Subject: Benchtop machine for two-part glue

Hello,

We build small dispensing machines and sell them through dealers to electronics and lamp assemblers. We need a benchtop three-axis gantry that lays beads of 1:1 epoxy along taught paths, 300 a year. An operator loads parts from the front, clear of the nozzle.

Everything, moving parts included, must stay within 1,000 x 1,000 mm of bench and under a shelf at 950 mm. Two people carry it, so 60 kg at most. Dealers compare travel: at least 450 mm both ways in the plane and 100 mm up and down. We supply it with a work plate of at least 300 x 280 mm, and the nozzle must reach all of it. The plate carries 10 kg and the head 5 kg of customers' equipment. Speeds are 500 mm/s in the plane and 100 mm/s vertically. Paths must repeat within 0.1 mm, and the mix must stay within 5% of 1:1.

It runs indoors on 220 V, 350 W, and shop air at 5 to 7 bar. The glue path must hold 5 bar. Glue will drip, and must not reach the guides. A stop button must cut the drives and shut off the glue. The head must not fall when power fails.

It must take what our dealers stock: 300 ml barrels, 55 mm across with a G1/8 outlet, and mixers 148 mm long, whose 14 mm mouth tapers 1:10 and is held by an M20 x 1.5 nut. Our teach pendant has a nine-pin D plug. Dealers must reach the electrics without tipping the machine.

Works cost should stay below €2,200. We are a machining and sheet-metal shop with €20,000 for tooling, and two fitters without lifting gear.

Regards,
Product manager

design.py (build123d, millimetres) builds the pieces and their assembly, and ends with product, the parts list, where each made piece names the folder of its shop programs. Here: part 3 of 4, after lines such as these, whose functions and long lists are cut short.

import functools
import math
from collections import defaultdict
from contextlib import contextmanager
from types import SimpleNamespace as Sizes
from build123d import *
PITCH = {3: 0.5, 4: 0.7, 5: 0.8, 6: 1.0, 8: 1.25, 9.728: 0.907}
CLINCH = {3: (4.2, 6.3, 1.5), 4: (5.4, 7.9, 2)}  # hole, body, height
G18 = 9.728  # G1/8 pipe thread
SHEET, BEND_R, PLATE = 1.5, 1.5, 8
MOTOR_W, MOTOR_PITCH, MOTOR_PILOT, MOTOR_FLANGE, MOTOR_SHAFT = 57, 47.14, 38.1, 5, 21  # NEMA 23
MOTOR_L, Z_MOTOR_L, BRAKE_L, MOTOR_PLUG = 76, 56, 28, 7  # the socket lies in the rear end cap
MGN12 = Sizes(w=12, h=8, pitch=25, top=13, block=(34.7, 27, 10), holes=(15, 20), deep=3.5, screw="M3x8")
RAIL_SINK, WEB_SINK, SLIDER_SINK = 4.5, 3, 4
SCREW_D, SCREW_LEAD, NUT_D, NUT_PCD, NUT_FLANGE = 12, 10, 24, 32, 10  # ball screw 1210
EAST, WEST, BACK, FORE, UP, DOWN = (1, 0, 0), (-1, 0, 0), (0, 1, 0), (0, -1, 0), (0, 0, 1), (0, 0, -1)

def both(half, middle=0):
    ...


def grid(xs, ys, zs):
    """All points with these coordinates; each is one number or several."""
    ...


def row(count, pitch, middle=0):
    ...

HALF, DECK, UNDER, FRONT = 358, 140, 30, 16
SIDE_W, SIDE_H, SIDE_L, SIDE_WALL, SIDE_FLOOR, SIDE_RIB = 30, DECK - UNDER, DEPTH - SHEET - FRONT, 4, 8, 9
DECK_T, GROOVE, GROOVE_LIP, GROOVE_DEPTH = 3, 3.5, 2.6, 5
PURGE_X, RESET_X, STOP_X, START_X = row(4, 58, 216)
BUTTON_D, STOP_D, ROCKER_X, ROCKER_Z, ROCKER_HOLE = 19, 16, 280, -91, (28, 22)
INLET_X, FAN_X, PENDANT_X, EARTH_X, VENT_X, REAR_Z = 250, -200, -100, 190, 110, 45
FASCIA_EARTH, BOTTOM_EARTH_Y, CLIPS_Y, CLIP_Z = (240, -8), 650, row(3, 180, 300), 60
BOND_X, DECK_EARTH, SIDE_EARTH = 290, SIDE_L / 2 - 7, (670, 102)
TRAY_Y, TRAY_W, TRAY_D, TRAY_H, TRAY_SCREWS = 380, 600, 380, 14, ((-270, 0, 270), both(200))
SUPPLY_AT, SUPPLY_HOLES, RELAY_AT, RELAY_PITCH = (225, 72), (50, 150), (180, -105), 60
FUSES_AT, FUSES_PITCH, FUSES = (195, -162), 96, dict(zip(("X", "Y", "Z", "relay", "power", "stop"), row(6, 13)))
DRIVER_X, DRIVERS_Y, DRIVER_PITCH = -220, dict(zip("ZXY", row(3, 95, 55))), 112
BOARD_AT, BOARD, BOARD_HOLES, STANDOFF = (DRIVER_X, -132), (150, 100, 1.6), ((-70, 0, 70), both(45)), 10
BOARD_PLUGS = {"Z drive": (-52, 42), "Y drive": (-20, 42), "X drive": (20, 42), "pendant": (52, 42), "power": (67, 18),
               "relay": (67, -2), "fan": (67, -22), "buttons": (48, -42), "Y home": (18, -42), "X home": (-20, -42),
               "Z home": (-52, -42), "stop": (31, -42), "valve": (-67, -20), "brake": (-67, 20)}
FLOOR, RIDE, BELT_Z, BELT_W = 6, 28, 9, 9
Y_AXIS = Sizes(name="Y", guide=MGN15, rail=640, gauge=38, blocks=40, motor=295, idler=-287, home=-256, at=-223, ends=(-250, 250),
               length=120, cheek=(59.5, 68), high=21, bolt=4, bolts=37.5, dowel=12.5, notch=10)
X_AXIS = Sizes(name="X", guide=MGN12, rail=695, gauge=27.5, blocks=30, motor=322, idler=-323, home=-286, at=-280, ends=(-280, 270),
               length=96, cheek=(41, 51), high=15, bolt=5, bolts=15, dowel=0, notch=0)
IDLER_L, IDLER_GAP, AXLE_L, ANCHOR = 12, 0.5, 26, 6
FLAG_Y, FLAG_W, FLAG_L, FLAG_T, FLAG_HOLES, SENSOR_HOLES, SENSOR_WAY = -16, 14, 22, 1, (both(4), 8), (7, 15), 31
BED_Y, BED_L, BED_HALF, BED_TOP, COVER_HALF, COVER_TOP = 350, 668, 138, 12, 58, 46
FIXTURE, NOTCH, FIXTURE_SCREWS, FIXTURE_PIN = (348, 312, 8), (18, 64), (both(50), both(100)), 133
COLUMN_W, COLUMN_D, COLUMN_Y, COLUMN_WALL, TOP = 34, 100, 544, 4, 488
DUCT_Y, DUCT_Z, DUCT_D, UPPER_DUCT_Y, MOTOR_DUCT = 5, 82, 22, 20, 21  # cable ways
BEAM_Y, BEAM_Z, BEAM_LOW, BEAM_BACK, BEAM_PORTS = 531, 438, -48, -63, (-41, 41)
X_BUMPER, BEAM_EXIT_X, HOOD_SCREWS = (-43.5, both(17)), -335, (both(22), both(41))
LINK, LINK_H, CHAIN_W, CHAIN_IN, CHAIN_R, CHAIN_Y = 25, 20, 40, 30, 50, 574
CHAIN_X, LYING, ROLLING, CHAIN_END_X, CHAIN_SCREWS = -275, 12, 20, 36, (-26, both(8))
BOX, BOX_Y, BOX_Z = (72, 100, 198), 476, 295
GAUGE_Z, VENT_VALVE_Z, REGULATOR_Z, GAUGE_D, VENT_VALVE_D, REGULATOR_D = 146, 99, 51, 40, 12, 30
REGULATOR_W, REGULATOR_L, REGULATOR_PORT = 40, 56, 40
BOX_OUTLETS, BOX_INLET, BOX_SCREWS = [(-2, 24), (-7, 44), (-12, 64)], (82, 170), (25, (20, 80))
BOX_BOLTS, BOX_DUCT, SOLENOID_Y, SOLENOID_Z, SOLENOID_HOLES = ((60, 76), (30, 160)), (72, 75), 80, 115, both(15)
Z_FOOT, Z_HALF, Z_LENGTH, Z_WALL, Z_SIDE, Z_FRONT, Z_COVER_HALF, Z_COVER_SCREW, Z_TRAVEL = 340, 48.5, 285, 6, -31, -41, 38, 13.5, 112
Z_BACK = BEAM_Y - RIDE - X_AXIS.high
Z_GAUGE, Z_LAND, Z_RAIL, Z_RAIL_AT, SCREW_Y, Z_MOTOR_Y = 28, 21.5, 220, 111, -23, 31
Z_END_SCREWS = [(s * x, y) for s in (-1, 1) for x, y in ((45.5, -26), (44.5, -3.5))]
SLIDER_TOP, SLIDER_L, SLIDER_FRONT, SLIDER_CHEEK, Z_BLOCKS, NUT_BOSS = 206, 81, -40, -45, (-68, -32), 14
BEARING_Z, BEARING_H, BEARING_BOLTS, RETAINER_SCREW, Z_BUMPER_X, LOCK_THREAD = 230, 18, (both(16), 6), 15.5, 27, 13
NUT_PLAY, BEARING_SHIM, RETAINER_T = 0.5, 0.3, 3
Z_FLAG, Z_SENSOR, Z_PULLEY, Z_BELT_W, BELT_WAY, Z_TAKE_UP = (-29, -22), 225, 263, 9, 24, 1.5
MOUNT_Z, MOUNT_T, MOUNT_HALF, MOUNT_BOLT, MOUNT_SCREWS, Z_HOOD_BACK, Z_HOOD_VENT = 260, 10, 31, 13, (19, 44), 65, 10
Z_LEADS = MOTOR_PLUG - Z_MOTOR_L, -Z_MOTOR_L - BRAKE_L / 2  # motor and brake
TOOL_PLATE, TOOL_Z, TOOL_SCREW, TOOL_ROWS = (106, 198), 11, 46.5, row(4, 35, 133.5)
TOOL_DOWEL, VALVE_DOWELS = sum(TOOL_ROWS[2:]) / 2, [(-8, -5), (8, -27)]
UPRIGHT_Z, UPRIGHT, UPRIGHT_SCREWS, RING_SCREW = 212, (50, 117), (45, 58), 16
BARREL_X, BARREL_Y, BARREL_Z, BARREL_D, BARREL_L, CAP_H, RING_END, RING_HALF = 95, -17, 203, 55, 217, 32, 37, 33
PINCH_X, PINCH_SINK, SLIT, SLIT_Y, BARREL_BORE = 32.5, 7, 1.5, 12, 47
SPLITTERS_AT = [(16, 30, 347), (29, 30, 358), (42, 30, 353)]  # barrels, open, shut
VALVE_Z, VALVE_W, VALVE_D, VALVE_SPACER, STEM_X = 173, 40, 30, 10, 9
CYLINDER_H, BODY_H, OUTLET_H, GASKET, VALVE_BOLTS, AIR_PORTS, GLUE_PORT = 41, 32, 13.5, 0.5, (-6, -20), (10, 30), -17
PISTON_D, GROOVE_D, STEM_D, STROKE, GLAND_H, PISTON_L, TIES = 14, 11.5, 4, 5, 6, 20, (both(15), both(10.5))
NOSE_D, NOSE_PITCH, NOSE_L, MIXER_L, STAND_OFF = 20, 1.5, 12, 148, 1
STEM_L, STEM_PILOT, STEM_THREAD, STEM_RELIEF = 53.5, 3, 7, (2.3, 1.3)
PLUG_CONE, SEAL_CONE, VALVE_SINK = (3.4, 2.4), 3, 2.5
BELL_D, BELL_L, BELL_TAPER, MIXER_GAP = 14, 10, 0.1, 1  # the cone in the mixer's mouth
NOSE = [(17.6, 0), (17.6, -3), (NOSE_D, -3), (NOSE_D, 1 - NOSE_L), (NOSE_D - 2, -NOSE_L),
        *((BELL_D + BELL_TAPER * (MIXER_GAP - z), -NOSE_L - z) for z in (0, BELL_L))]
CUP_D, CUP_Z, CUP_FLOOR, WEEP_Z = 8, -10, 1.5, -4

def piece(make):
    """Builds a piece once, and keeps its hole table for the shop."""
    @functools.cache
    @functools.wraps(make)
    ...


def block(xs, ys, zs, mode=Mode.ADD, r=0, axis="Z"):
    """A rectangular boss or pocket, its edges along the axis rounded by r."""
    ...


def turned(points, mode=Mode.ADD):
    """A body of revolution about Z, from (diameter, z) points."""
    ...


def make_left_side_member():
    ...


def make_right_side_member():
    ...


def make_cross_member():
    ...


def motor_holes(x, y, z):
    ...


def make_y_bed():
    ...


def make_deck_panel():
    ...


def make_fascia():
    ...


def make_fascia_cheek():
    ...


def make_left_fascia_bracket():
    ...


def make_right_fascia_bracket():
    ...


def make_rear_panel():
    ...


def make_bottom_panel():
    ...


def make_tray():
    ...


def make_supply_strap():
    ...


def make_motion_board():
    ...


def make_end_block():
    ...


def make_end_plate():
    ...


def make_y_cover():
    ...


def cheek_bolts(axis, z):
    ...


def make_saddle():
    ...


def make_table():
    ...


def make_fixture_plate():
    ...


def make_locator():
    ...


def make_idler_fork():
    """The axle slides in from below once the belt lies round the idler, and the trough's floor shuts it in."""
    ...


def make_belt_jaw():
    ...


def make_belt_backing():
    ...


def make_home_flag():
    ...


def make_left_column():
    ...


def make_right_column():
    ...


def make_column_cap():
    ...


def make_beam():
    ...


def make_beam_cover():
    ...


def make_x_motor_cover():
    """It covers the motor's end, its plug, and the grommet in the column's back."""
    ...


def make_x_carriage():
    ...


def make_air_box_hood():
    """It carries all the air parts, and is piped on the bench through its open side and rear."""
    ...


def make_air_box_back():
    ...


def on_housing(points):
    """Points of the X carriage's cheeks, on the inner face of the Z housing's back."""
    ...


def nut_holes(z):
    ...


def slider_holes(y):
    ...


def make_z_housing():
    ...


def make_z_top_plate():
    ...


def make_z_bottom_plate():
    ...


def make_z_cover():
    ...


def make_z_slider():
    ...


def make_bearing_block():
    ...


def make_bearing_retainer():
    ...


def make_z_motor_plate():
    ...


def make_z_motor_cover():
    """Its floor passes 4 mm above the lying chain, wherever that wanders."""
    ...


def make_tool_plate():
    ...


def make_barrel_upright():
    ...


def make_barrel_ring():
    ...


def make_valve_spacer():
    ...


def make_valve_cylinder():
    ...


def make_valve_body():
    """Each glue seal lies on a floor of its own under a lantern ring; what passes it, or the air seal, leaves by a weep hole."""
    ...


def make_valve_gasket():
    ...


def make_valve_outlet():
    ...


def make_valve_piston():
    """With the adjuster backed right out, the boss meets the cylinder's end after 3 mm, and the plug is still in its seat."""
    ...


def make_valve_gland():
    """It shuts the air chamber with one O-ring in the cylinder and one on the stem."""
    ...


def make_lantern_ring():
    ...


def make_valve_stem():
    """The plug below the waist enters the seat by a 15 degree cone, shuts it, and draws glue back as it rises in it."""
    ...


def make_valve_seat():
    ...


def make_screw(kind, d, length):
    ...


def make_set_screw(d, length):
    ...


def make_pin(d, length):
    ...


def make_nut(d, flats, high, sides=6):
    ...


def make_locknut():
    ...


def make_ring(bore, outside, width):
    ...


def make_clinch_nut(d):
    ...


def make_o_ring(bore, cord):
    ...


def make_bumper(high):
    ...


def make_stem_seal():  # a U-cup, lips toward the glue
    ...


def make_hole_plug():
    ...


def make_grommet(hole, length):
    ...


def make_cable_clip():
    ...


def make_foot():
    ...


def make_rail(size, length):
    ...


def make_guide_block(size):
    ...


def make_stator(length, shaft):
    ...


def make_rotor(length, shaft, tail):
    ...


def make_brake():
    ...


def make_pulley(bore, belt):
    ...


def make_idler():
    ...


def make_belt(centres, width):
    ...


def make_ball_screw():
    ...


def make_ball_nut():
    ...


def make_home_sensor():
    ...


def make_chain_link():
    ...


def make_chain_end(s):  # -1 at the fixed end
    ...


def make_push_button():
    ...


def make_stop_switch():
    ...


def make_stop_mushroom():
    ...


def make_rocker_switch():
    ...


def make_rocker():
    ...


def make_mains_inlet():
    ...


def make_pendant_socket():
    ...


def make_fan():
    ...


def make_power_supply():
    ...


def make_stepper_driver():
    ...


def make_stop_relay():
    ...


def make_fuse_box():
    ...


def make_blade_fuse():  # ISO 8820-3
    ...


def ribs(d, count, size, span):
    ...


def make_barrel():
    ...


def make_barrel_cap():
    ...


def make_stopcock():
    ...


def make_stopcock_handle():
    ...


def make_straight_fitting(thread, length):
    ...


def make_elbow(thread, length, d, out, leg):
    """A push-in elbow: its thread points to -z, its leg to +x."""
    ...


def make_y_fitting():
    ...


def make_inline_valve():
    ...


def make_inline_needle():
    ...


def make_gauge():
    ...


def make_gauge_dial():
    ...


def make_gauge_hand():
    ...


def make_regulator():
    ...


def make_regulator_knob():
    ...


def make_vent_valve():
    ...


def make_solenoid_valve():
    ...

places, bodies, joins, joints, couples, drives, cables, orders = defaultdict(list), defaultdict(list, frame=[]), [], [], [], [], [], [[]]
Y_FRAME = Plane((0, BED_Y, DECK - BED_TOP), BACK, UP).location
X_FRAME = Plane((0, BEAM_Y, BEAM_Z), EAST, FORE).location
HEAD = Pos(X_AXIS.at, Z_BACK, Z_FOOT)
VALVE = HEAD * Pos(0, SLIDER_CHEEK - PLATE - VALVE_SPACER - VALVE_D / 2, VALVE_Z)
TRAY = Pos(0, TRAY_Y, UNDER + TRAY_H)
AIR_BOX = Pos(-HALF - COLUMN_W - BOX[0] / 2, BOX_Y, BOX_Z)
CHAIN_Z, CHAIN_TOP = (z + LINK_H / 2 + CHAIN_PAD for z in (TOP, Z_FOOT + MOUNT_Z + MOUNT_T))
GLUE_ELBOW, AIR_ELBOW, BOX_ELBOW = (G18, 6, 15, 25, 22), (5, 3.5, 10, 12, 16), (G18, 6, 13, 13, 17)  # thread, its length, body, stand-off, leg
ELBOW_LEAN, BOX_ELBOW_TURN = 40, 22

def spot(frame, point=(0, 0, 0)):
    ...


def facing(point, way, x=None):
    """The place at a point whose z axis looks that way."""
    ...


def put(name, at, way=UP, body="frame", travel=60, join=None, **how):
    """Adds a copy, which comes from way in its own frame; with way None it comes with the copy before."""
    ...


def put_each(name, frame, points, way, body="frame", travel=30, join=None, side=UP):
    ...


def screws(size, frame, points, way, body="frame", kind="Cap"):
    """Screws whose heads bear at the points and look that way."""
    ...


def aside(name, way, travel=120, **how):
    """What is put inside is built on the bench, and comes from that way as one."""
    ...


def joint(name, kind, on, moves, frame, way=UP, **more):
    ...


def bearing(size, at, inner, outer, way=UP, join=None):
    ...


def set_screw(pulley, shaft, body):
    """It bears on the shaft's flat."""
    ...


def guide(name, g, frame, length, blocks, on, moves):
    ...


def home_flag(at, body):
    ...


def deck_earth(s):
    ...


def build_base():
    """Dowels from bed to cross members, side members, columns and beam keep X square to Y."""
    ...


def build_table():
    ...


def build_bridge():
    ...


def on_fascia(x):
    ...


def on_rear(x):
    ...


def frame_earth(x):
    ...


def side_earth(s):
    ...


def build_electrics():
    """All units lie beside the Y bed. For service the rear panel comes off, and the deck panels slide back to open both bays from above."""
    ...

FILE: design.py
def build_z_unit():
    on, spindle = "carriage", HEAD * Pos(0, SCREW_Y, 0)
    put("Z housing", HEAD, FORE, on)
    screws("M5x12", HEAD, on_housing(cheek_bolts(X_AXIS, 0)), FORE, on, "Countersunk")
    for x in both(Z_GAUGE):
        guide("Z", MGN12, HEAD * facing((x, -FLOOR, Z_RAIL_AT), FORE, UP), Z_RAIL, [SLIDER_TOP + z - Z_RAIL_AT for z in Z_BLOCKS], on, "head")
    sensor = HEAD * facing((Z_WALL - Z_HALF, Z_FLAG[1], Z_SENSOR), EAST, UP)
    put("Home sensor", sensor, UP, on)
    screws("M3x8", sensor, grid(SENSOR_HOLES, 0, 3), UP, on, "Button")
    mount = HEAD * Pos(0, 0, MOUNT_Z)
    motor = mount * Pos(0, Z_MOTOR_Y, 0) * Rot(0, 0, 90)
    shaft, flat = mount * Pos(0, Z_MOTOR_Y, 0), spindle * Rot(0, 0, -90)  # the flats face the key's hole and the open front
    with aside("Z motor", BACK):
        by = [put("Z motor stator", motor, UP, on), put("Z motor rotor", shaft, None, "Z rotor")]
        put("Z brake", motor * Pos(0, 0, -Z_MOTOR_L), None, on)
        put("Z motor plate", mount, UP, on)
        screws("M4x20", motor, motor_holes(0, 0, -MOTOR_FLANGE), DOWN, on)
        put_each("Washer M4", motor, motor_holes(0, 0, MOUNT_T), UP, on)
        put_each("Nut M4", motor, motor_holes(0, 0, MOUNT_T + 0.8), UP, on)
    screws("M4x14", mount, grid(both(MOUNT_BOLT), -FLOOR, MOUNT_T / 2), FORE, on)
    slider, seat, top = HEAD * Pos(0, 0, SLIDER_TOP), spindle * Pos(0, 0, BEARING_Z), spindle * Pos(0, 0, BEARING_Z + BEARING_H)
    proud = top * Pos(0, 0, BEARING_SHIM)
    lower = [0, 0, -6.5]  # the flag enters its sensor from below
    with aside("Z screw", FORE, path=[lower, [0, -120, 0]], aside={f"Z guide block-{k + 1}": lower for k in range(4)}):
        slide = put("Z slider", slider, UP, "head")
        put_each("Dowel 4x16", HEAD, grid(both(TOOL_SCREW), SLIDER_CHEEK + 12, TOOL_Z + TOOL_DOWEL), FORE, "head", join=(slide, "press"))
        home_flag(slider * Pos(*Z_FLAG, 0) * Rot(180, 0, 0), "head")
        screw = put("Ball screw", flat, UP, "Z screw", 230)
        nut = put("Ball nut", spindle * Pos(0, 0, SLIDER_TOP), None, "head")
        screws("M4x16", slider, nut_holes(NUT_FLANGE), UP, "head")  # tightened in the housing, 40 below the top, once the screw has centred the nut
        with aside("fixed bearing", UP):
            put("Bearing block", seat, UP, on)
            put("Long bumper", seat * facing((Z_BUMPER_X, -5, 0), DOWN), UP, on)
            bearing(608, top * Pos(0, 0, -14), "Z screw", on)
            put("Bearing shim", top * Pos(0, 0, -7), UP, on)  # parts the outer rings, which so stand proud of the block
            bearing(608, proud * Pos(0, 0, -7), "Z screw", on)
            put("Bearing retainer", proud, UP, on)
            screws("M3x8", proud, grid(both(RETAINER_SCREW), 0, RETAINER_T), UP, on, "Button")  # 0.25 N m, with thread-locker
        put("Screw shim", proud, UP, "Z screw")
        put("Locknut", proud * Pos(0, 0, 2), UP, "Z screw")  # turned until the pair's end play is gone, and no further
    screws("M3x20", slider, slider_holes(SLIDER_FRONT + SLIDER_SINK), FORE, "head")
    screws("M4x35", seat, grid(BEARING_BOLTS[0], -12.5, BEARING_BOLTS[1]), FORE, on)
    wheels = {"Z rotor": shaft * Pos(0, 0, Z_PULLEY - MOUNT_Z), "Z screw": flat * Pos(0, 0, Z_PULLEY)}
    with aside("Z loop", UP, 40):  # the loose pulleys are laid in the belt, and go on their shafts with it
        driver, driven = (put("Z pulley", at, None if k else UP, body) for k, (body, at) in enumerate(wheels.items()))
        belt = put("Z belt", HEAD * Pos(0, (SCREW_Y + Z_MOTOR_Y) / 2, Z_PULLEY + 9.5) * Rot(0, 0, 90), UP, on, in_place="wound")
    for body, at in wheels.items():
        set_screw(at, 6.35, body)
    with aside("Z foot", DOWN, 40):
        foot = put("Z bottom plate", HEAD * Pos(0, 0, -PLATE), UP, on)
        bearing(688, spindle * Pos(0, 0, -5), "Z screw", on, join=(foot, "press"))  # the screw's end floats in it
        put("Short bumper", spindle * Pos(Z_BUMPER_X, -5, 0), UP, on)
    screws("M3x16", HEAD, [(*p, -PLATE) for p in Z_END_SCREWS], DOWN, on, "Button")
    put("Z top plate", HEAD * Pos(0, 0, Z_LENGTH), UP, on)
    screws("M3x16", HEAD, [(*p, Z_LENGTH + PLATE) for p in Z_END_SCREWS], UP, on, "Button")
    at = HEAD * Pos(0, Z_FRONT, Z_LENGTH / 2)
    put("Z cover", at, FORE, on)
    screws("M3x8", at, grid(both(Z_COVER_SCREW), -SHEET, both((Z_LENGTH + PLATE) / 2)), FORE, on, "Button")
    hood = put("Z motor cover", mount, BACK, on, 120)
    put_each("Grommet", mount, grid(0, Z_HOOD_BACK, Z_LEADS), BACK, on, join=(hood, "press"))
    for s in (-1, 1):
        screws("M3x6", mount, grid(s * (MOUNT_HALF + SHEET), MOUNT_SCREWS, MOUNT_T / 2), (s, 0, 0), on, "Button")
    at = HEAD * Pos(0, SLIDER_CHEEK, TOOL_Z)
    with aside("tool plate", FORE):
        plate = put("Tool plate", at, FORE, "head")
        put_each("Dowel 4x24", HEAD, [(x, SLIDER_CHEEK, VALVE_Z + z) for x, z in VALVE_DOWELS], FORE, "head", join=(plate, "press"))
    screws("M4x10", at, grid(both(TOOL_SCREW), 4.2 - PLATE, TOOL_ROWS[2:]), FORE, "head")
    joint("Z", "slide", on, "head", slider, range=[-Z_TRAVEL, 0])
    joint("Z screw", "hinge", on, "Z screw", top)
    joint("Z rotor", "hinge", on, "Z rotor", motor)
    couples.append({"follows": "Z screw", "drive": "Z", "ratio": -360 / SCREW_LEAD, "between": [screw, nut], "unit": True})
    couples.append({"follows": "Z rotor", "drive": "Z screw", "between": [driver, driven], "belt": belt})
    drives.append({"joint": "Z", "by": by, "rated": 350, "peak": 640, "speed": 100, "brake": True})  # 0.65 and 1.2 N m, at 85%


def halve(miss, low, high):
    for _ in range(40):
        middle = (low + high) / 2
        low, high = (middle, high) if miss(middle) < 0 else (low, middle)
    return middle


@functools.cache
def chain_bends(travel):
    """Degrees at each pin of the chain's rolling part: it lies on the beam, turns at its least radius, and bows up to the head."""
    def slopes(start, arc):
        end = start + CHAIN_R * arc
        return [max(0, s - start) / CHAIN_R if s < end else arc + (math.pi - arc) * (s - end) / ((ROLLING + 0.5) * LINK - end)
                for s in row(ROLLING, LINK, ROLLING * LINK / 2)]

    def risen(start):
        return slopes(start, halve(lambda arc: CHAIN_TOP - CHAIN_Z - LINK * sum(map(math.sin, slopes(start, arc))), 1.6, math.pi))

    reach = X_AXIS.at + travel + CHAIN_END_X - CHAIN_X - LYING * LINK
    found = risen(halve(lambda start: LINK * sum(map(math.cos, risen(start))) - reach, 0, 320))
    return [math.degrees(b - a) for a, b in zip([0] + found, found + [math.pi])]


def build_chain():
    at, on = Pos(CHAIN_X, CHAIN_Y, CHAIN_Z), "frame"
    last = put("Chain fixed end", at)
    screws("M3x6", at, grid(*CHAIN_SCREWS, 2 - LINK_H / 2), UP, kind="Button")
    for _ in range(LYING):
        last = put("Chain link", at, join=(last, "linked"), in_place="opened")
        at *= Pos(LINK, 0, 0)
    for k, bend in enumerate(chain_bends(0)[:-1], 1):
        at *= Rot(0, -bend, 0)
        put("Chain link", at, body=f"link {k}", in_place="opened")
        joint(f"chain {k}", "hinge", on, f"link {k}", at, FORE, range=[-0.5 - bend, 30 - bend], limp=True)
        at, on = at * Pos(LINK, 0, 0), f"link {k}"
    at = Pos(X_AXIS.at + CHAIN_END_X, CHAIN_Y, CHAIN_TOP) * Rot(0, 180, 0)
    put("Chain moving end", at, body="carriage", in_place="opened")
    screws("M3x8", at * Rot(0, 180, 0), grid(*CHAIN_SCREWS, 2 - LINK_H / 2), UP, "carriage", "Button")


def valve_port(s, z):
    """The lower elbows lean forward, so that their tubes pass the upper ones."""
    return VALVE * Pos(s * VALVE_W / 2, 0, z) * Rot(ELBOW_LEAN * (z == AIR_PORTS[0]), 0, 0) * facing((0, 0, 0), (s, 0, 0), UP)


def build_valve():
    on, outlet = "head", VALVE * Pos(0, 0, -BODY_H - GASKET - OUTLET_H)
    put("Valve spacer", VALVE * Pos(0, VALVE_D / 2, 0), FORE, on)
    with aside("valve", FORE):
        body = put("Valve body", VALVE, UP, on)
        for s, part in ((-1, "A"), (1, "B")):
            at, stem = VALVE * Pos(s * STEM_X, 0, 0), f"stem {part}"
            put("Stem seal", at * Pos(0, 0, CUP_Z), UP, on)
            put("Lantern ring", at * Pos(0, 0, WEEP_Z), UP, on)
            put("Valve seat", at * Pos(0, 0, -BODY_H), DOWN, on, join=(body, "press"))
            with aside(f"gland {part}", UP):
                put("Valve gland", at, UP, on)
                put("Gland O-ring", at * Pos(0, 0, 3), UP, on)
                put("Stem O-ring", at * Pos(0, 0, -1), DOWN, on)
            with aside(f"plunger {part}", UP):
                piston = put("Valve piston", at * Pos(0, 0, GLAND_H + STROKE), UP, stem)
                put("Valve stem", at * Pos(0, 0, -BODY_H - GASKET), DOWN, stem)
                put("Piston O-ring", at * Pos(0, 0, GLAND_H + STROKE + 11), UP, stem)
            joint(f"valve {part}", "slide", on, stem, at, DOWN, range=[0, STROKE])
            drives.append({"joint": f"valve {part}", "by": ["Valve cylinder-1", piston], "rated": 70, "peak": 98, "speed": 100})  # 0.5 and 0.7 MPa
        put("Valve cylinder", VALVE, UP, on)
        put("Valve gasket", VALVE * Pos(0, 0, -BODY_H), DOWN, on)
        put("Valve outlet", outlet, DOWN, on)
        screws("M3x50", outlet, grid(*TIES, 3.5), DOWN, on)
        put_each("Adjuster nut", VALVE, grid(both(STEM_X), 0, CYLINDER_H), UP, on)
        screws("M5x20", VALVE, grid(both(STEM_X), 0, GLAND_H + STROKE + PISTON_L + 20), UP, on)  # they set the suck-back; the nuts lock and seal them
    screws("M4x45", VALVE, grid(0, VALVE_SINK - VALVE_D / 2, VALVE_BOLTS), FORE, on)
    for s in (-1, 1):
        for z in AIR_PORTS:
            put("Air elbow", valve_port(s, z), UP, on, 20)
        put("Glue elbow", valve_port(s, GLUE_PORT), UP, on, 20)
    mouth = outlet * Pos(0, 0, -NOSE_L - MIXER_GAP)
    put("Mixer", mouth, DOWN, on, 20)
    put("Mixer nut", mouth, DOWN, on, MIXER_L + 15)


@piece
def make_mixer():
    with BuildPart() as p:
        turned([(BELL_D, 0), (17, 0), (17, -BELL_L - 1), (13, -BELL_L - 1), (10, -16), (10, 14 - MIXER_L), (7, 12 - MIXER_L), (3, -MIXER_L),
                (1.6, -MIXER_L), (5, 12 - MIXER_L), (8, 15 - MIXER_L), (8, -12), (BELL_D - BELL_TAPER * BELL_L, -BELL_L)])
        for k, z in enumerate(row(12, 9, -72)):
            block(*(both(4.4), both(0.4))[::1 if k % 2 else -1], both(4.6, z))
    return p.part


@piece
def make_mixer_nut():
    with BuildPart() as p:
        turned([(NOSE_D, 9), (25, 9, 1), (25, -9, 3), (17, -17), (13.6, -17), (13.6, -BELL_L - 1), (17.2, -BELL_L - 1), (17.2, -2), (NOSE_D, -2)])
        ribs(25, 12, (1.6, 2.4), (-2, 8))
    return p.part


SPLITTERS = [HEAD * facing(at, FORE, UP) for at in SPLITTERS_AT]
INLINE = {-1: HEAD * facing((-102, -48, 454), (-1, 0, 1), (-1, 0, -1)), 1: HEAD * facing((-32, -40, 476), (2, 0, 1), (-1, 0, 2))}
SUPPLY_SPLITTER, GAUGE_SPLITTER = AIR_BOX * facing((14, BOX_INLET[0], 130), DOWN, BACK), AIR_BOX * facing((0, 74, 52), UP, BACK)


def build_feed():
    on = "carriage"
    for s in (-1, 1):
        side = HEAD * Pos(s * Z_HALF, BARREL_Y, UPRIGHT_Z) * Rot(0, 0, 90 - 90 * s)
        put("Barrel upright", side, EAST, on)
        screws("M4x10", side, grid(PLATE - 3, 0, UPRIGHT_SCREWS), EAST, on)
        at = HEAD * Pos(s * BARREL_X, BARREL_Y, UPRIGHT_Z + UPRIGHT[1] + PLATE / 2) * Rot(0, 90 - 90 * s, 0)
        ring = put("Barrel ring", at, (0, 0, s), on)
        screws("M4x16", side, grid(PLATE / 2, both(RING_SCREW), UPRIGHT[1] + PLATE), UP, on, "Button")
        neck = HEAD * Pos(s * BARREL_X, BARREL_Y, BARREL_Z)
        put("Barrel", neck, UP, on, 160, (ring, "clamp"))
        screws("M3x20", at, grid(PINCH_X, RING_HALF - PINCH_SINK, 0), BACK, on)
        put("Cap seal", neck * Pos(0, 0, BARREL_L), UP, on)
        put("Barrel cap", neck * Pos(0, 0, BARREL_L), UP, on)
        put("Cap fitting", neck * Pos(0, 0, BARREL_L + 8), UP, on)
        put("Stopcock", neck * Rot(0, 0, 45 - 45 * s), DOWN, on, 15)  # throttles the thinner glue until both shots weigh alike
        put("Stopcock handle", neck * Rot(0, 0, 45 - 45 * s), None, on)
        put("Inline valve", INLINE[s], UP, on)  # shuts off or slows this barrel's air; both barrels stand at one pressure
        put("Inline needle", INLINE[s], None, on)
    for at in SPLITTERS:
        put("Y fitting", at, DOWN, on)


def bulkhead(at):
    put("Bulkhead fitting", at, travel=20)
    put("Bulkhead nut", at * facing((0, 0, -SHEET), DOWN), travel=14)


def build_air_box():
    x, h = BOX[0] / 2, BOX[2]
    front = lambda z: AIR_BOX * facing((0, 0, z), FORE, EAST)
    with aside("air box back", WEST):
        back = put("Air box back", AIR_BOX)
        for z, way in ((2 * SHEET, UP), (h - 2 * SHEET, DOWN)):
            put_each("Clinch nut M3", AIR_BOX, grid(*BOX_SCREWS, z), way, join=(back, "press"))
    screws("M4x6", AIR_BOX, grid(x - SHEET, *BOX_BOLTS), WEST, kind="Button")
    put("Small grommet", AIR_BOX * facing((x - SHEET, *BOX_DUCT), WEST), join=(back, "press"))
    with aside("air box hood", FORE):
        put("Air box hood", AIR_BOX)
        case = put("Gauge", front(GAUGE_Z))
        dial = put("Gauge dial", front(GAUGE_Z), None, join=(case, "press"))  # fixed in its case as sold
        put("Gauge hand", front(GAUGE_Z) * Rot(0, 0, -10), None, join=(dial, "press"))
        put("Gauge nut", front(GAUGE_Z) * facing((0, 0, -SHEET), DOWN))
        put("Vent valve", front(VENT_VALVE_Z), DOWN)  # shuts off and vents both barrels before a cap is undone
        put("Vent valve nut", front(VENT_VALVE_Z))
        with aside("regulator", BACK):
            put("Regulator", front(REGULATOR_Z), DOWN)
            put("Regulator knob", front(REGULATOR_Z), None)
            for s, turn in ((-1, 0), (1, -BOX_ELBOW_TURN)):
                put("Regulator elbow", AIR_BOX * facing((0, REGULATOR_PORT, REGULATOR_Z + s * REGULATOR_W / 2), (0, 0, s), BACK) * Rot(0, 0, turn), travel=20)
        put("Regulator nut", front(REGULATOR_Z))
        for at in BOX_OUTLETS:
            bulkhead(AIR_BOX * facing((*at, h), UP))
        bulkhead(AIR_BOX * facing((-x, *BOX_INLET), WEST))
        at = AIR_BOX * Pos(SHEET - x, SOLENOID_Y, SOLENOID_Z) * Rot(0, 0, 90)
        put("Solenoid valve", at, FORE)
        screws("M3x8", at, grid(0, SHEET, SOLENOID_HOLES), BACK, kind="Button")
        for at in (SUPPLY_SPLITTER, GAUGE_SPLITTER):
            put("Supply Y fitting", at, EAST)
    for z, way in ((0, DOWN), (h, UP)):
        screws("M3x6", AIR_BOX, grid(*BOX_SCREWS, z), way, kind="Button")

# ================================================================ cables and tubes
def cable(d, finish, *legs, r=0):
    """A cable along legs (body, corner points); each corner is rounded, by r where there is room and by 3.3 d at least."""
    corners = [(body, Vector(*p)) for body, points in legs for p in points]
    runs = [b[1] - a[1] for a, b in zip(corners, corners[1:])]
    lean = [0] + [math.tan(math.radians(a.get_angle(b)) / 2) for a, b in zip(runs, runs[1:])] + [0]
    room = [run.length / (a + b + 1e-9) for run, a, b in zip(runs, lean, lean[1:])]
    through = [(*corners[0], runs[0])]
    for k, (body, p) in enumerate(corners[1:-1], 1):
        back = lean[k] * min(max(r, 3.3 * d), room[k - 1], room[k])
        through += [(body, p - runs[k - 1].normalized() * back, runs[k - 1]), (body, p + runs[k].normalized() * back, runs[k])]
    through.append((*corners[-1], runs[-1]))
    kept = [a for a, b in zip(through, through[1:]) if (a[1] - b[1]).length > 1.5] + through[-1:]
    cables.append({"d": d, "finish": finish, "through": [[body, [round(v, 2) for v in p], [round(v, 3) for v in way.normalized()]] for body, p, way in kept]})


def within(frame, *points):
    return [spot(frame, p) for p in points]


def through_chain(y, z=0):
    """One lane of the chain, from its fixed end to its moving end."""
    pins = [(f"link {k}", within(at, (0, y, z))) for k, at in enumerate(places["Chain link"][LYING:], 1)]
    return [("frame", [(CHAIN_X - 20, CHAIN_Y + y, CHAIN_Z + z)]), *pins, ("carriage", [(X_AXIS.at + CHAIN_END_X - 12, CHAIN_Y + y, CHAIN_TOP - z)])]


def drop(x, y, z, high):
    """From a terminal on the tray up to the height at which its cable runs."""
    return within(TRAY, (x, y, z), (x, y, high - UNDER - TRAY_H))


def plug(name, high):
    return drop(BOARD_AT[0] + BOARD_PLUGS[name][0], BOARD_AT[1] + BOARD_PLUGS[name][1], STANDOFF - SHEET + BOARD[2] + 1, high)


def wire_base():
    black, grey, red = "black rubber", "grey plastic", "red plastic"
    driver = lambda axis, x, high: drop(DRIVER_X + x, DRIVERS_Y[axis] + 42, 25, high)
    fuse = lambda branch, high, y=-14: drop(FUSES_AT[0] + FUSES[branch], FUSES_AT[1] + y, 24, high)
    relay = lambda x, y, high: drop(RELAY_AT[0] + x, RELAY_AT[1] + y, 36, high)
    supply = lambda x, out: within(TRAY * Pos(*SUPPLY_AT, 0), (x, -105, 14), (x, -105 - out, 14))
    run = lambda d, finish, *parts: cable(d, finish, ("frame", [p for part in parts for p in part]))
    green, side, tag = "green plastic", HALF - SIDE_W - 5, UNDER + 1.5
    earth = frame_earth(EARTH_X)
    run(6, black, within(on_rear(INLET_X), (-5, 0, -50), (-5, 0, -70)), [(side, 560, CLIP_Z + 2), (side, 80, CLIP_Z + 2), (ROCKER_X + 5, 25, 49), (ROCKER_X + 5, -9, 49)])
    run(6, black, [(ROCKER_X - 5, -9, 49), (ROCKER_X - 5, 60, 49)], supply(38, 60)[::-1])
    run(2.5, green, within(on_rear(INLET_X), (8, 0, -50), (8, 0, -65), (35, 0, -65), (35, 0, -3)), within(on_rear(EARTH_X), (-4, 0, -3)))
    run(2.5, green, within(on_rear(EARTH_X), (4, 0, -6.7), (25, 0, -6.7)), [(150, 560, 50), (150, 318, 50), (225, 318, 50)], supply(24, 29)[::-1])
    run(2.5, green, within(on_rear(EARTH_X), (0, 4, -7.7), (0, 42, -7.7)), within(earth, (0, 15, 3), (0, 4, 3)))
    run(2.5, green, within(earth, (0, -4, 2), (0, -70, 2)), [(EARTH_X, BOTTOM_EARTH_Y - 4, tag)])
    run(2.5, green, within(earth, (-4, 0, 1.5), (-25, 0, 1.5), (-25, -46, 1.5)), [(side, 590, CLIP_Z - 4), (side, 80, CLIP_Z - 4)],
        [(FASCIA_EARTH[0], FASCIA_EARTH[1] + out, tag) for out in (50, 4)])
    for s in (-1, 1):
        bond = frame_earth(s * BOND_X)
        run(2.5, green, within(bond, (0, 4, 2), (0, 22, 2)), within(deck_earth(s), (30, 0, DECK_T + 1.5), (4, 0, DECK_T + 1.5)))
        run(2.5, green, within(bond, (-4 * s, 0, 1.5), (-24 * s, 0, 1.5)), within(side_earth(s), (30, 0, 1.5), (4, 0, 1.5)))
    run(7, red, supply(-20, 26), [(205, 321, 110)], relay(18, -8, 110)[::-1])
    run(7, red, supply(0, 30), [(225, 295, 96)], fuse("power", 96, 14)[::-1])
    run(7, red, relay(-18, 8, 106), fuse("Y", 106, 14)[::-1])
    for branch, high in (("power", 84), ("relay", 90)):
        run(3, red, fuse(branch, high), plug(branch, high)[::-1])
    lead = lambda x, u, v: within(on_fascia(x), (u, v, -30), (u, v, -70))
    run(3, red, lead(STOP_X, 4, 0), [(245, 180, 70), (245, 204, 84)], fuse("stop", 84)[::-1])
    run(3, red, lead(STOP_X, -4, 0), [(128, 170, 60), (128, 240, 96)], relay(-18, -8, 96)[::-1])
    run(3, red, lead(RESET_X, 4, 0), [(122, 170, 60), (122, 240, 100)], relay(0, -8, 100)[::-1])
    run(2.5, grey, lead(STOP_X, 0, 4), [(150, 120, 66), (-130, 170, 76)], plug("stop", 76)[::-1])
    for k, x in enumerate((PURGE_X, RESET_X, START_X)):
        run(2.5, grey, lead(x, 0, 0), [(x - 40, 130 + 4 * k, 72), (-110, 178 + 4 * k, 72)], [(u + 3 * k - 3, v, w) for u, v, w in plug("buttons", 72)[::-1]])
    for k, axis in enumerate(DRIVERS_Y):
        run(5, red, fuse(axis, 112), driver(axis, 5, 112)[::-1])
        run(3, grey, plug(f"{axis} drive", 86 + 4 * k), driver(axis, -35, 86 + 4 * k)[::-1])
    run(3, grey, plug("pendant", 75), [(PENDANT_X, 330, 75)], within(on_rear(PENDANT_X), (0, 0, -14)))
    run(2.5, black, plug("fan", 70), [(-130, 240, 70), (-150, 600, 70), (FAN_X, 650, 75)], within(on_rear(FAN_X), (0, 0, -SHEET - 15)))
    sensor = lambda axis, frame: within(frame * Pos(axis.home, FLAG_Y, 0), (SENSOR_HOLES[1] + 4, 0, 2), (SENSOR_WAY + 1.5, 0, 3), (SENSOR_WAY + 1.5, 0, -26))
    run(2.5, grey, sensor(Y_AXIS, Y_FRAME), [(16, 125, 62), (-150, 150, 62), (-202, 175, 76)], plug("Y home", 76)[::-1])
    y, z = BED_Y + Y_AXIS.motor, DECK - BED_TOP - FLOOR - MOTOR_L + MOTOR_PLUG
    run(5, black, driver("Y", 32, 100), [(-100, 550, 100), (-70, 575, z), (-70, y, z), (-MOTOR_W / 2 - 2, y, z)])
    low, high, x = COLUMN_Y + DUCT_Y, COLUMN_Y + UPPER_DUCT_Y, HALF + 16
    out, socket = HALF + MOTOR_DUCT, BEAM_Y + FLOOR + MOTOR_L - MOTOR_PLUG
    run(5, black, driver("X", 32, 100), [(200, low, 100), (290, low, DUCT_Z), (x, low, DUCT_Z), (x, high + 8, BEAM_Z - 60), (out, high + 8, BEAM_Z),
                                         (out, socket, BEAM_Z), (X_AXIS.motor + MOTOR_W / 2 + 2, socket, BEAM_Z)])
    duct = lambda dy, dz: [(-290 + dy, low + dy, DUCT_Z + dz), (-x + dz, low + dy, DUCT_Z + dz)]
    climb = lambda dy, dz: duct(dy, dz) + [(-x + dz, high + dy, BEAM_Z - dz)]
    run(2.5, grey, plug("X home", 84), [(-303, 206, 84)], climb(-7, 0), [(-320, high - 7, BEAM_Z)], sensor(X_AXIS, X_FRAME)[::-1])
    run(3, black, plug("valve", 80), [(-280, 310, 80)], duct(5, -5), [(-x - 5, low + 5, 250)],
        within(AIR_BOX, (BOX[0] / 2 + 13, *BOX_DUCT), (22, *BOX_DUCT), (22, BOX_DUCT[0], 14), (22, 93, 14), (22, 93, 62), (-12.5, 89, 62)))  # slack to draw the hood off
    leave = lambda dy, dz: climb(dy, dz) + [(BEAM_EXIT_X + dz, high + dy, BEAM_Z - dz), (BEAM_EXIT_X + dz, high + dy, CHAIN_Z - dz)]
    lane, y, z = high - CHAIN_Y, high - Z_BACK, CHAIN_TOP - Z_FOOT
    motor_z, brake_z, back = MOUNT_Z + Z_LEADS[0], MOUNT_Z + Z_LEADS[1], Z_MOTOR_Y + MOTOR_W / 2
    cable(5, black, ("frame", driver("Z", 32, 100) + [(-230, low - 2, 100)] + leave(-2, 0)), *through_chain(lane - 2),
          ("carriage", within(HEAD, (-20, y - 2, z), (-20, y + 14, z - 30), (0, y + 14, motor_z), (0, back + 2, motor_z))))
    cable(3, black, ("frame", plug("brake", 84) + [(-288, 350, 84)] + leave(2.5, 2)), *through_chain(lane + 2.5, -2),
          ("carriage", within(HEAD, (-26, y + 2.5, z + 2), (-26, y + 8, 225), (0, y + 8, brake_z), (0, back - 1.5, brake_z))))
    cable(2.5, grey, ("frame", plug("Z home", 76) + [(-276, 300, 76)] + leave(2.5, -2)), *through_chain(lane + 2.5, 2),
          ("carriage", within(HEAD, (-17, y + 2.5, z - 2), (-17, -14, z - 2), (-40.5, Z_FLAG[1], z - 2), (-40.5, Z_FLAG[1], Z_SENSOR + SENSOR_HOLES[1] + 4))))


def lay_tubes():
    boxed = lambda *points: cable(4, "blue plastic", ("frame", within(AIR_BOX, *points)))
    local = lambda frame, *points: within(AIR_BOX.inverse() * frame, *points)
    leg = lambda k, more: local(places["Regulator elbow"][k], *((BOX_ELBOW[4] + out, 0, BOX_ELBOW[3]) for out in (0, more)))
    top, ports = BOX[2] - 12, SHEET + 18 - BOX[0] / 2
    boxed((12 - BOX[0] / 2, *BOX_INLET), *local(SUPPLY_SPLITTER, (0, 0, -40), (0, 0, -18)))
    boxed(*leg(1, 21), *local(SUPPLY_SPLITTER, (-6.5, 0, 18)))
    boxed(*local(SUPPLY_SPLITTER, (6.5, 0, 18), (6.5, 0, 35)), (ports, BOX_INLET[0] + 6.5, SOLENOID_Z - 20))
    boxed(*leg(0, 17), *local(GAUGE_SPLITTER, (0, 0, -18)))
    boxed(*local(GAUGE_SPLITTER, (6.5, 0, 18), (6.5, 0, 48)), (10, 52, 120), (0, 52, GAUGE_Z), (0, 32, GAUGE_Z))
    boxed(*local(GAUGE_SPLITTER, (-6.5, 0, 18), (-6.5, 0, 47)), (0, 26, VENT_VALVE_Z))
    boxed((-9, 16, VENT_VALVE_Z), (-28, 16, VENT_VALVE_Z), (-28, 30, 152), (*BOX_OUTLETS[0], 174), (*BOX_OUTLETS[0], top))
    for k, outlet in enumerate(BOX_OUTLETS[1:]):
        y, z = SOLENOID_Y - 9 + 7 * k, SOLENOID_Z + 14 - 12 * k
        boxed((ports, y, z), (-2, y, z), (-2, y, 150), (*outlet, 172), (*outlet, top))
    for k, (outlet, splitter) in enumerate(zip(BOX_OUTLETS, SPLITTERS)):  # air box, chain, Y fittings
        lane, turn, (x, y, z) = 6.5 * k - 2, X_AXIS.at - 36 + 6.5 * k, spot(AIR_BOX, (*outlet, BOX[2] + 14))
        cable(6, "#9db0cf plastic", ("frame", [(x, y, z), (x - 3, y, 580), (-365, CHAIN_Y + lane, 580), (-360, CHAIN_Y + lane, CHAIN_Z)]), *through_chain(lane),
              ("carriage", [(turn, CHAIN_Y + lane, CHAIN_TOP), (turn, CHAIN_Y + 62 - lane, CHAIN_TOP)] + within(splitter, (0, 0, -50 - 8 * k), (0, 0, -18))), r=36)
    for s in (-1, 1):
        branch = lambda k: within(SPLITTERS[k], (6.5 * s, 0, 18), (6.5 * s, 0, 42))
        cap = (s * BARREL_X, BARREL_Y, BARREL_Z + BARREL_L + 22)
        rise = [(-28, -34, 381 + 4 * s)] + [(-60, -40, 420)] * (s > 0)
        cable(6, "clear", ("carriage", branch(0) + within(HEAD, *rise) + within(INLINE[s], (0, 0, -44), (0, 0, -22))), r=60)
        arch = [(60, -24, 494), (cap[0], cap[1], 458)] if s > 0 else [(-112, -8, 505), (cap[0], cap[1], 470)]
        cable(6, "clear", ("carriage", within(INLINE[s], (0, 0, 22), (0, 0, 44)) + within(HEAD, *arch, cap)), r=70)
        for k, z in ((1, AIR_PORTS[1]), (2, AIR_PORTS[0])):
            bow = within(HEAD, (22 + 8 * k + 19 * s, -165, 322 + 8 * s - 8 * k), (23 + s * (16 + 8 * k), -182 - 9 * k, 284 - 14 * k))  # slack for the Z stroke
            port = within(valve_port(s, z), (AIR_ELBOW[4] + 22, 0, AIR_ELBOW[3]), (AIR_ELBOW[4], 0, AIR_ELBOW[3]))
            cable(6, "clear", ("carriage", branch(k) + bow[:1]), ("head", bow[1:] + port), r=60)
        x, low, high = s * BARREL_X, BARREL_Z - 46, BARREL_Z + 2
        cable(8, "white plastic", ("carriage", within(HEAD, (x, BARREL_Y, BARREL_Z - 20), (x, BARREL_Y, low), (x + s * 18, -64, low), (x + s * 18, -64, high))),
              ("head", within(valve_port(s, GLUE_PORT), (high - VALVE_Z - GLUE_PORT, 0, GLUE_ELBOW[3]), (GLUE_ELBOW[4], 0, GLUE_ELBOW[3]))))


def show():
    def go(x, y, seconds):
        rolled = {f"chain {k + 1}": round(chain_bends(x)[k] - chain_bends(0)[k], 3) for k in range(1, ROLLING - 1)}
        return {"move": {"X": x, "Y": y, **rolled}, "seconds": seconds, "steady": True}

    valve = lambda at: {"move": {"valve A": at, "valve B": at}, "seconds": 0.2}
    x, y, r = -X_AXIS.at, spot(VALVE)[1] - BED_Y - Y_AXIS.at, 148
    down = spot(places["Fixture plate"][0])[2] + FIXTURE[2] + STAND_OFF + MIXER_L - spot(places["Mixer"][0])[2]
    bead = [go(round(x + r * math.cos(math.radians(a)), 1), round(y + r * math.sin(math.radians(a)), 1), 0.08) for a in range(10, 361, 10)]
    way = lambda steps: [go(round((x + r) * k / 18, 1), round(y * k / 18, 1), 0.07) for k in steps]
    return [*way(range(1, 19)), {"move": {"Z": down}, "seconds": 1.2}, valve(STROKE), *bead, valve(0), {"move": {"Z": 0}, "seconds": 1.2}, *way(range(17, -1, -1))]


# ================================================================ parts list
def made(names, material, finish):
    """Made pieces, with the threads of their hole tables."""
    entries, turned_threads = {}, {"Valve outlet": [thread(True, NOSE_D, NOSE_PITCH, NOSE[1][1], -NOSE_L)],
                                   "Valve stem": [thread(True, 3, PITCH[3], STEM_L - STEM_THREAD + STEM_RELIEF[1], STEM_L)]}
    for name in names.split(", "):
        folder = name.lower().replace(" ", "_")
        taps = [thread(False, h.tap, PITCH[h.tap], p, Vector(p) + Vector(h.way) * h.thread) for h in globals()["make_" + folder].holes if h.tap for p in h.points]
        entries[name] = {"folder": folder, "material": material, "finish": finish, "threads": taps + turned_threads.get(name, [])}
    return entries


def thread(male, d, pitch, start, end):
    """A thread between two points, or two heights on the z axis."""
    start, end = ([0, 0, p] if isinstance(p, (int, float)) else list(p) for p in (start, end))
    return {"male": male, "d": d, "pitch": pitch, "from": start, "to": end}


def threads(d, points, way, length):
    return [thread(False, d, PITCH[d], p, Vector(p) + Vector(way) * length) for p in points]


def bought(name, material, finish, grams, *its_threads):
    return {"bought": name, "material": material, "finish": finish, "grams": grams, "threads": list(its_threads)}


def guide_set(axis, g, length, grams_a_metre, block_grams):
    name = f"linear guide MGN{g.w}C, rail {length} with two blocks"
    holes = threads(3, grid(both(g.holes[0] / 2), both(g.holes[1] / 2), g.top), DOWN, g.deep)
    return {f"{axis} rail": bought(name, "steel", "steel", round(length * grams_a_metre / 1000)), f"{axis} guide block": bought(name, "steel", "steel", block_grams, *holes)}


def panel_nut(d, pitch, high, finish="chrome", material="brass"):
    return {"bought": f"panel nut M{d} x {pitch}", "material": material, "finish": finish, "threads": [thread(False, d, pitch, 0, high)]}


if __name__ == "__main__":
    for stage in (build_base, build_bridge, build_electrics, build_table, build_z_unit, build_chain, build_air_box, build_valve, build_feed, wire_base, lay_tubes):
        stage()

    assembly = Compound(children=[
        *[at * make_y_bed() for at in places["Y bed"]],  # Y bed
        *[at * make_cross_member() for at in places["Cross member"]],  # Cross member
        *[at * make_left_side_member() for at in places["Left side member"]],  # Left side member
        *[at * make_hole_plug() for at in places["Hole plug"]],  # Hole plug
        *[at * make_pin(5, 10) for at in places["Dowel 5x10"]],  # Dowel 5x10
        *[at * make_deck_panel() for at in places["Deck panel"]],  # Deck panel
        *[at * make_right_side_member() for at in places["Right side member"]],  # Right side member
        *[at * make_stator(MOTOR_L, 8) for at in places["Motor stator"]],  # Motor stator
        *[at * make_rotor(MOTOR_L, 8, 0) for at in places["Motor rotor"]],  # Motor rotor
        *[at * make_pulley(8, BELT_W) for at in places["Pulley"]],  # Pulley
        *[at * make_set_screw(4, 6) for at in places["Set screw M4x6"]],  # Set screw M4x6
        *[at * make_idler_fork() for at in places["Idler fork"]],  # Idler fork
        *[at * make_idler() for at in places["Idler"]],  # Idler
        *[at * make_ring(5.02, 7.6, IDLER_L + 2 * IDLER_GAP - 0.2) for at in places["Idler core"]],  # Idler core
        *[at * make_pin(5, AXLE_L) for at in places["Dowel 5x26"]],  # Dowel 5x26
        *[at * make_belt(Y_AXIS.motor - Y_AXIS.idler, BELT_W) for at in places["Y belt"]],  # Y belt
        *[at * make_grommet(8, FLOOR) for at in places["Small grommet"]],  # Small grommet
        *[at * make_home_sensor() for at in places["Home sensor"]],  # Home sensor
        *[at * make_rail(15, Y_AXIS.rail) for at in places["Y rail"]],  # Y rail
        *[at * make_guide_block(15) for at in places["Y guide block"]],  # Y guide block
        *[at * make_saddle() for at in places["Saddle"]],  # Saddle
        *[at * make_pin(4, 16) for at in places["Dowel 4x16"]],  # Dowel 4x16
        *[at * make_belt_jaw() for at in places["Belt jaw"]],  # Belt jaw
        *[at * make_belt_backing() for at in places["Belt backing"]],  # Belt backing
        *[at * make_home_flag() for at in places["Home flag"]],  # Home flag
        *[at * make_end_block() for at in places["End block"]],  # End block
        *[at * make_bumper(10) for at in places["Short bumper"]],  # Short bumper
        *[at * make_y_cover() for at in places["Y cover"]],  # Y cover
        *[at * make_end_plate() for at in places["End plate"]],  # End plate
        *[at * make_left_column() for at in places["Left column"]],  # Left column
        *[at * make_grommet(DUCT_D, ANCHOR) for at in places["Large grommet"]],  # Large grommet
        *[at * make_grommet(DUCT_D, SIDE_W + ANCHOR) for at in places["Sleeve grommet"]],  # Sleeve grommet
        *[at * make_beam() for at in places["Beam"]],  # Beam
        *[at * make_grommet(14, 3) for at in places["Grommet"]],  # Grommet
        *[at * make_belt(X_AXIS.motor - X_AXIS.idler, BELT_W) for at in places["X belt"]],  # X belt
        *[at * make_rail(12, X_AXIS.rail) for at in places["X rail"]],  # X rail
        *[at * make_guide_block(12) for at in places["X guide block"]],  # X guide block
        *[at * make_x_carriage() for at in places["X carriage"]],  # X carriage
        *[at * make_right_column() for at in places["Right column"]],  # Right column
        *[at * make_bumper(25) for at in places["X bumper"]],  # X bumper
        *[at * make_bumper(20) for at in places["Long bumper"]],  # Long bumper
        *[at * make_column_cap() for at in places["Column cap"]],  # Column cap
        *[at * make_x_motor_cover() for at in places["X motor cover"]],  # X motor cover
        *[at * make_beam_cover() for at in places["Beam cover"]],  # Beam cover
        *[at * make_ring(4.3, 8, 0.5) for at in places["Toothed washer"]],  # Toothed washer
        *[at * make_ring(4.3, 9, 1) for at in places["Earth tag"]],  # Earth tag
        *[at * make_cable_clip() for at in places["Cable clip"]],  # Cable clip
        *[at * make_tray() for at in places["Tray"]],  # Tray
        *[at * make_clinch_nut(4) for at in places["Clinch nut M4"]],  # Clinch nut M4
        *[at * make_ring(3, CLINCH[3][0], STANDOFF) for at in places["Standoff"]],  # Standoff
        *[at * make_power_supply() for at in places["Power supply"]],  # Power supply
        *[at * make_supply_strap() for at in places["Supply strap"]],  # Supply strap
        *[at * make_stepper_driver() for at in places["Stepper driver"]],  # Stepper driver
        *[at * make_stop_relay() for at in places["Stop relay"]],  # Stop relay
        *[at * make_fuse_box() for at in places["Fuse box"]],  # Fuse box
        *[at * make_blade_fuse() for at in places["Driver fuse"]],  # Driver fuse
        *[at * make_blade_fuse() for at in places["Control fuse"]],  # Control fuse
        *[at * make_motion_board() for at in places["Motion board"]],  # Motion board
        *[at * make_bottom_panel() for at in places["Bottom panel"]],  # Bottom panel
        *[at * make_pin(4, 12) for at in places["Earth stud"]],  # Earth stud
        *[at * make_nut(4, 7, 3.2) for at in places["Nut M4"]],  # Nut M4
        *[at * make_foot() for at in places["Foot"]],  # Foot
        *[at * make_rear_panel() for at in places["Rear panel"]],  # Rear panel
        *[at * make_mains_inlet() for at in places["Mains inlet"]],  # Mains inlet
        *[at * make_nut(3, 5.5, 2.4) for at in places["Nut M3"]],  # Nut M3
        *[at * make_pendant_socket() for at in places["Pendant socket"]],  # Pendant socket
        *[at * make_fan() for at in places["Fan"]],  # Fan
        *[at * make_left_fascia_bracket() for at in places["Left fascia bracket"]],  # Left fascia bracket
        *[at * make_right_fascia_bracket() for at in places["Right fascia bracket"]],  # Right fascia bracket
        *[at * make_fascia() for at in places["Fascia"]],  # Fascia
        *[at * make_fascia_cheek() for at in places["Fascia cheek"]],  # Fascia cheek
        *[at * make_push_button() for at in places["Push button"]],  # Push button
        *[at * make_push_button() for at in places["Start button"]],  # Start button
        *[at * make_ring(14, 17.5, 1.5) for at in places["Start lamp"]],  # Start lamp
        *[at * make_stop_switch() for at in places["Stop switch"]],  # Stop switch
        *[at * make_stop_mushroom() for at in places["Stop mushroom"]],  # Stop mushroom
        *[at * make_nut(BUTTON_D, 22, 3) for at in places["Button nut"]],  # Button nut
        *[at * make_nut(STOP_D, 19, 3) for at in places["Stop nut"]],  # Stop nut
        *[at * make_rocker_switch() for at in places["Mains switch"]],  # Mains switch
        *[at * make_rocker() for at in places["Mains rocker"]],  # Mains rocker
        *[at * make_table() for at in places["Table"]],  # Table
        *[at * make_pin(6, 14) for at in places["Dowel 6x14"]],  # Dowel 6x14
        *[at * make_fixture_plate() for at in places["Fixture plate"]],  # Fixture plate
        *[at * make_pin(4, 16) for at in places["Grooved pin"]],  # Grooved pin
        *[at * make_locator() for at in places["Locator"]],  # Locator
        *[at * make_z_housing() for at in places["Z housing"]],  # Z housing
        *[at * make_rail(12, Z_RAIL) for at in places["Z rail"]],  # Z rail
        *[at * make_guide_block(12) for at in places["Z guide block"]],  # Z guide block
        *[at * make_stator(Z_MOTOR_L, 6.35) for at in places["Z motor stator"]],  # Z motor stator
        *[at * make_rotor(Z_MOTOR_L, 6.35, 20) for at in places["Z motor rotor"]],  # Z motor rotor
        *[at * make_brake() for at in places["Z brake"]],  # Z brake
        *[at * make_pulley(6.35, Z_BELT_W) for at in places["Z pulley"]],  # Z pulley
        *[at * make_z_motor_plate() for at in places["Z motor plate"]],  # Z motor plate
        *[at * make_ring(4.3, 9, 0.8) for at in places["Washer M4"]],  # Washer M4
        *[at * make_z_slider() for at in places["Z slider"]],  # Z slider
        *[at * make_ball_screw() for at in places["Ball screw"]],  # Ball screw
        *[at * make_ball_nut() for at in places["Ball nut"]],  # Ball nut
        *[at * make_bearing_block() for at in places["Bearing block"]],  # Bearing block
        *[at * make_ring(13.1, 22, 7) for at in places["Bearing 608 outer ring"]],  # Bearing 608 outer ring
        *[at * make_ring(8, 12.5, 7) for at in places["Bearing 608 inner ring"]],  # Bearing 608 inner ring
        *[at * make_ring(16, 22, BEARING_SHIM) for at in places["Bearing shim"]],  # Bearing shim
        *[at * make_bearing_retainer() for at in places["Bearing retainer"]],  # Bearing retainer
        *[at * make_ring(8.1, 12, 2) for at in places["Screw shim"]],  # Screw shim
        *[at * make_locknut() for at in places["Locknut"]],  # Locknut
        *[at * make_belt(Z_MOTOR_Y - SCREW_Y, Z_BELT_W) for at in places["Z belt"]],  # Z belt
        *[at * make_z_bottom_plate() for at in places["Z bottom plate"]],  # Z bottom plate
        *[at * make_ring(11.1, 16, 5) for at in places["Bearing 688 outer ring"]],  # Bearing 688 outer ring
        *[at * make_ring(8, 10.6, 5) for at in places["Bearing 688 inner ring"]],  # Bearing 688 inner ring
        *[at * make_z_top_plate() for at in places["Z top plate"]],  # Z top plate
        *[at * make_z_cover() for at in places["Z cover"]],  # Z cover
        *[at * make_z_motor_cover() for at in places["Z motor cover"]],  # Z motor cover
        *[at * make_tool_plate() for at in places["Tool plate"]],  # Tool plate
        *[at * make_pin(4, 24) for at in places["Dowel 4x24"]],  # Dowel 4x24
        *[at * make_chain_end(-1) for at in places["Chain fixed end"]],  # Chain fixed end
        *[at * make_chain_link() for at in places["Chain link"]],  # Chain link
        *[at * make_chain_end(1) for at in places["Chain moving end"]],  # Chain moving end
        *[at * make_air_box_back() for at in places["Air box back"]],  # Air box back
        *[at * make_clinch_nut(3) for at in places["Clinch nut M3"]],  # Clinch nut M3
        *[at * make_solenoid_valve() for at in places["Solenoid valve"]],  # Solenoid valve
        *[at * make_straight_fitting(12, 12) for at in places["Bulkhead fitting"]],  # Bulkhead fitting
        *[at * make_nut(12, 15, 3) for at in places["Bulkhead nut"]],  # Bulkhead nut
        *[at * make_y_fitting() for at in places["Supply Y fitting"]],  # Supply Y fitting
        *[at * make_air_box_hood() for at in places["Air box hood"]],  # Air box hood
        *[at * make_gauge() for at in places["Gauge"]],  # Gauge
        *[at * make_gauge_dial() for at in places["Gauge dial"]],  # Gauge dial
        *[at * make_gauge_hand() for at in places["Gauge hand"]],  # Gauge hand
        *[at * make_nut(GAUGE_D, 46, 5, 12) for at in places["Gauge nut"]],  # Gauge nut
        *[at * make_vent_valve() for at in places["Vent valve"]],  # Vent valve
        *[at * make_nut(VENT_VALVE_D, 16, 3, 12) for at in places["Vent valve nut"]],  # Vent valve nut
        *[at * make_regulator() for at in places["Regulator"]],  # Regulator
        *[at * make_regulator_knob() for at in places["Regulator knob"]],  # Regulator knob
        *[at * make_elbow(*BOX_ELBOW) for at in places["Regulator elbow"]],  # Regulator elbow
        *[at * make_nut(REGULATOR_D, 36, 6, 16) for at in places["Regulator nut"]],  # Regulator nut
        *[at * make_valve_spacer() for at in places["Valve spacer"]],  # Valve spacer
        *[at * make_valve_body() for at in places["Valve body"]],  # Valve body
        *[at * make_stem_seal() for at in places["Stem seal"]],  # Stem seal
        *[at * make_lantern_ring() for at in places["Lantern ring"]],  # Lantern ring
        *[at * make_valve_seat() for at in places["Valve seat"]],  # Valve seat
        *[at * make_o_ring(4, 1.5) for at in places["Stem O-ring"]],  # Stem O-ring
        *[at * make_valve_gland() for at in places["Valve gland"]],  # Valve gland
        *[at * make_o_ring(12, 1.5) for at in places["Gland O-ring"]],  # Gland O-ring
        *[at * make_valve_piston() for at in places["Valve piston"]],  # Valve piston
        *[at * make_valve_stem() for at in places["Valve stem"]],  # Valve stem
        *[at * make_o_ring(11, 1.5) for at in places["Piston O-ring"]],  # Piston O-ring
        *[at * make_valve_cylinder() for at in places["Valve cylinder"]],  # Valve cylinder
        *[at * make_valve_gasket() for at in places["Valve gasket"]],  # Valve gasket
        *[at * make_valve_outlet() for at in places["Valve outlet"]],  # Valve outlet
        *[at * make_nut(5, 8, 4.7) for at in places["Adjuster nut"]],  # Adjuster nut
        *[at * make_elbow(*AIR_ELBOW) for at in places["Air elbow"]],  # Air elbow
        *[at * make_elbow(*GLUE_ELBOW) for at in places["Glue elbow"]],  # Glue elbow
        *[at * make_mixer() for at in places["Mixer"]],  # Mixer
        *[at * make_mixer_nut() for at in places["Mixer nut"]],  # Mixer nut
        *[at * make_barrel_upright() for at in places["Barrel upright"]],  # Barrel upright
        *[at * make_barrel_ring() for at in places["Barrel ring"]],  # Barrel ring
        *[at * make_barrel() for at in places["Barrel"]],  # Barrel
        *[at * make_ring(48, 54.6, 2) for at in places["Cap seal"]],  # Cap seal
        *[at * make_barrel_cap() for at in places["Barrel cap"]],  # Barrel cap
        *[at * make_straight_fitting(G18, 6) for at in places["Cap fitting"]],  # Cap fitting
        *[at * make_stopcock() for at in places["Stopcock"]],  # Stopcock
        *[at * make_stopcock_handle() for at in places["Stopcock handle"]],  # Stopcock handle
        *[at * make_inline_valve() for at in places["Inline valve"]],  # Inline valve
        *[at * make_inline_needle() for at in places["Inline needle"]],  # Inline needle
        *[at * make_y_fitting() for at in places["Y fitting"]],  # Y fitting
        *[at * make_screw("Button", 3, 5) for at in places["Button screw M3x5"]],  # Button screw M3x5
        *[at * make_screw("Button", 3, 6) for at in places["Button screw M3x6"]],  # Button screw M3x6
        *[at * make_screw("Button", 3, 8) for at in places["Button screw M3x8"]],  # Button screw M3x8
        *[at * make_screw("Button", 3, 16) for at in places["Button screw M3x16"]],  # Button screw M3x16
        *[at * make_screw("Button", 4, 6) for at in places["Button screw M4x6"]],  # Button screw M4x6
        *[at * make_screw("Button", 4, 10) for at in places["Button screw M4x10"]],  # Button screw M4x10
        *[at * make_screw("Button", 4, 12) for at in places["Button screw M4x12"]],  # Button screw M4x12
        *[at * make_screw("Button", 4, 16) for at in places["Button screw M4x16"]],  # Button screw M4x16
        *[at * make_screw("Button", 4, 20) for at in places["Button screw M4x20"]],  # Button screw M4x20
        *[at * make_screw("Button", 5, 12) for at in places["Button screw M5x12"]],  # Button screw M5x12
        *[at * make_screw("Cap", 3, 8) for at in places["Cap screw M3x8"]],  # Cap screw M3x8
        *[at * make_screw("Cap", 3, 10) for at in places["Cap screw M3x10"]],  # Cap screw M3x10
        *[at * make_screw("Cap", 3, 12) for at in places["Cap screw M3x12"]],  # Cap screw M3x12
        *[at * make_screw("Cap", 3, 20) for at in places["Cap screw M3x20"]],  # Cap screw M3x20
        *[at * make_screw("Cap", 3, 50) for at in places["Cap screw M3x50"]],  # Cap screw M3x50
        *[at * make_screw("Cap", 4, 10) for at in places["Cap screw M4x10"]],  # Cap screw M4x10
        *[at * make_screw("Cap", 4, 12) for at in places["Cap screw M4x12"]],  # Cap screw M4x12
        *[at * make_screw("Cap", 4, 14) for at in places["Cap screw M4x14"]],  # Cap screw M4x14
        *[at * make_screw("Cap", 4, 16) for at in places["Cap screw M4x16"]],  # Cap screw M4x16
        *[at * make_screw("Cap", 4, 20) for at in places["Cap screw M4x20"]],  # Cap screw M4x20
        *[at * make_screw("Cap", 4, 35) for at in places["Cap screw M4x35"]],  # Cap screw M4x35
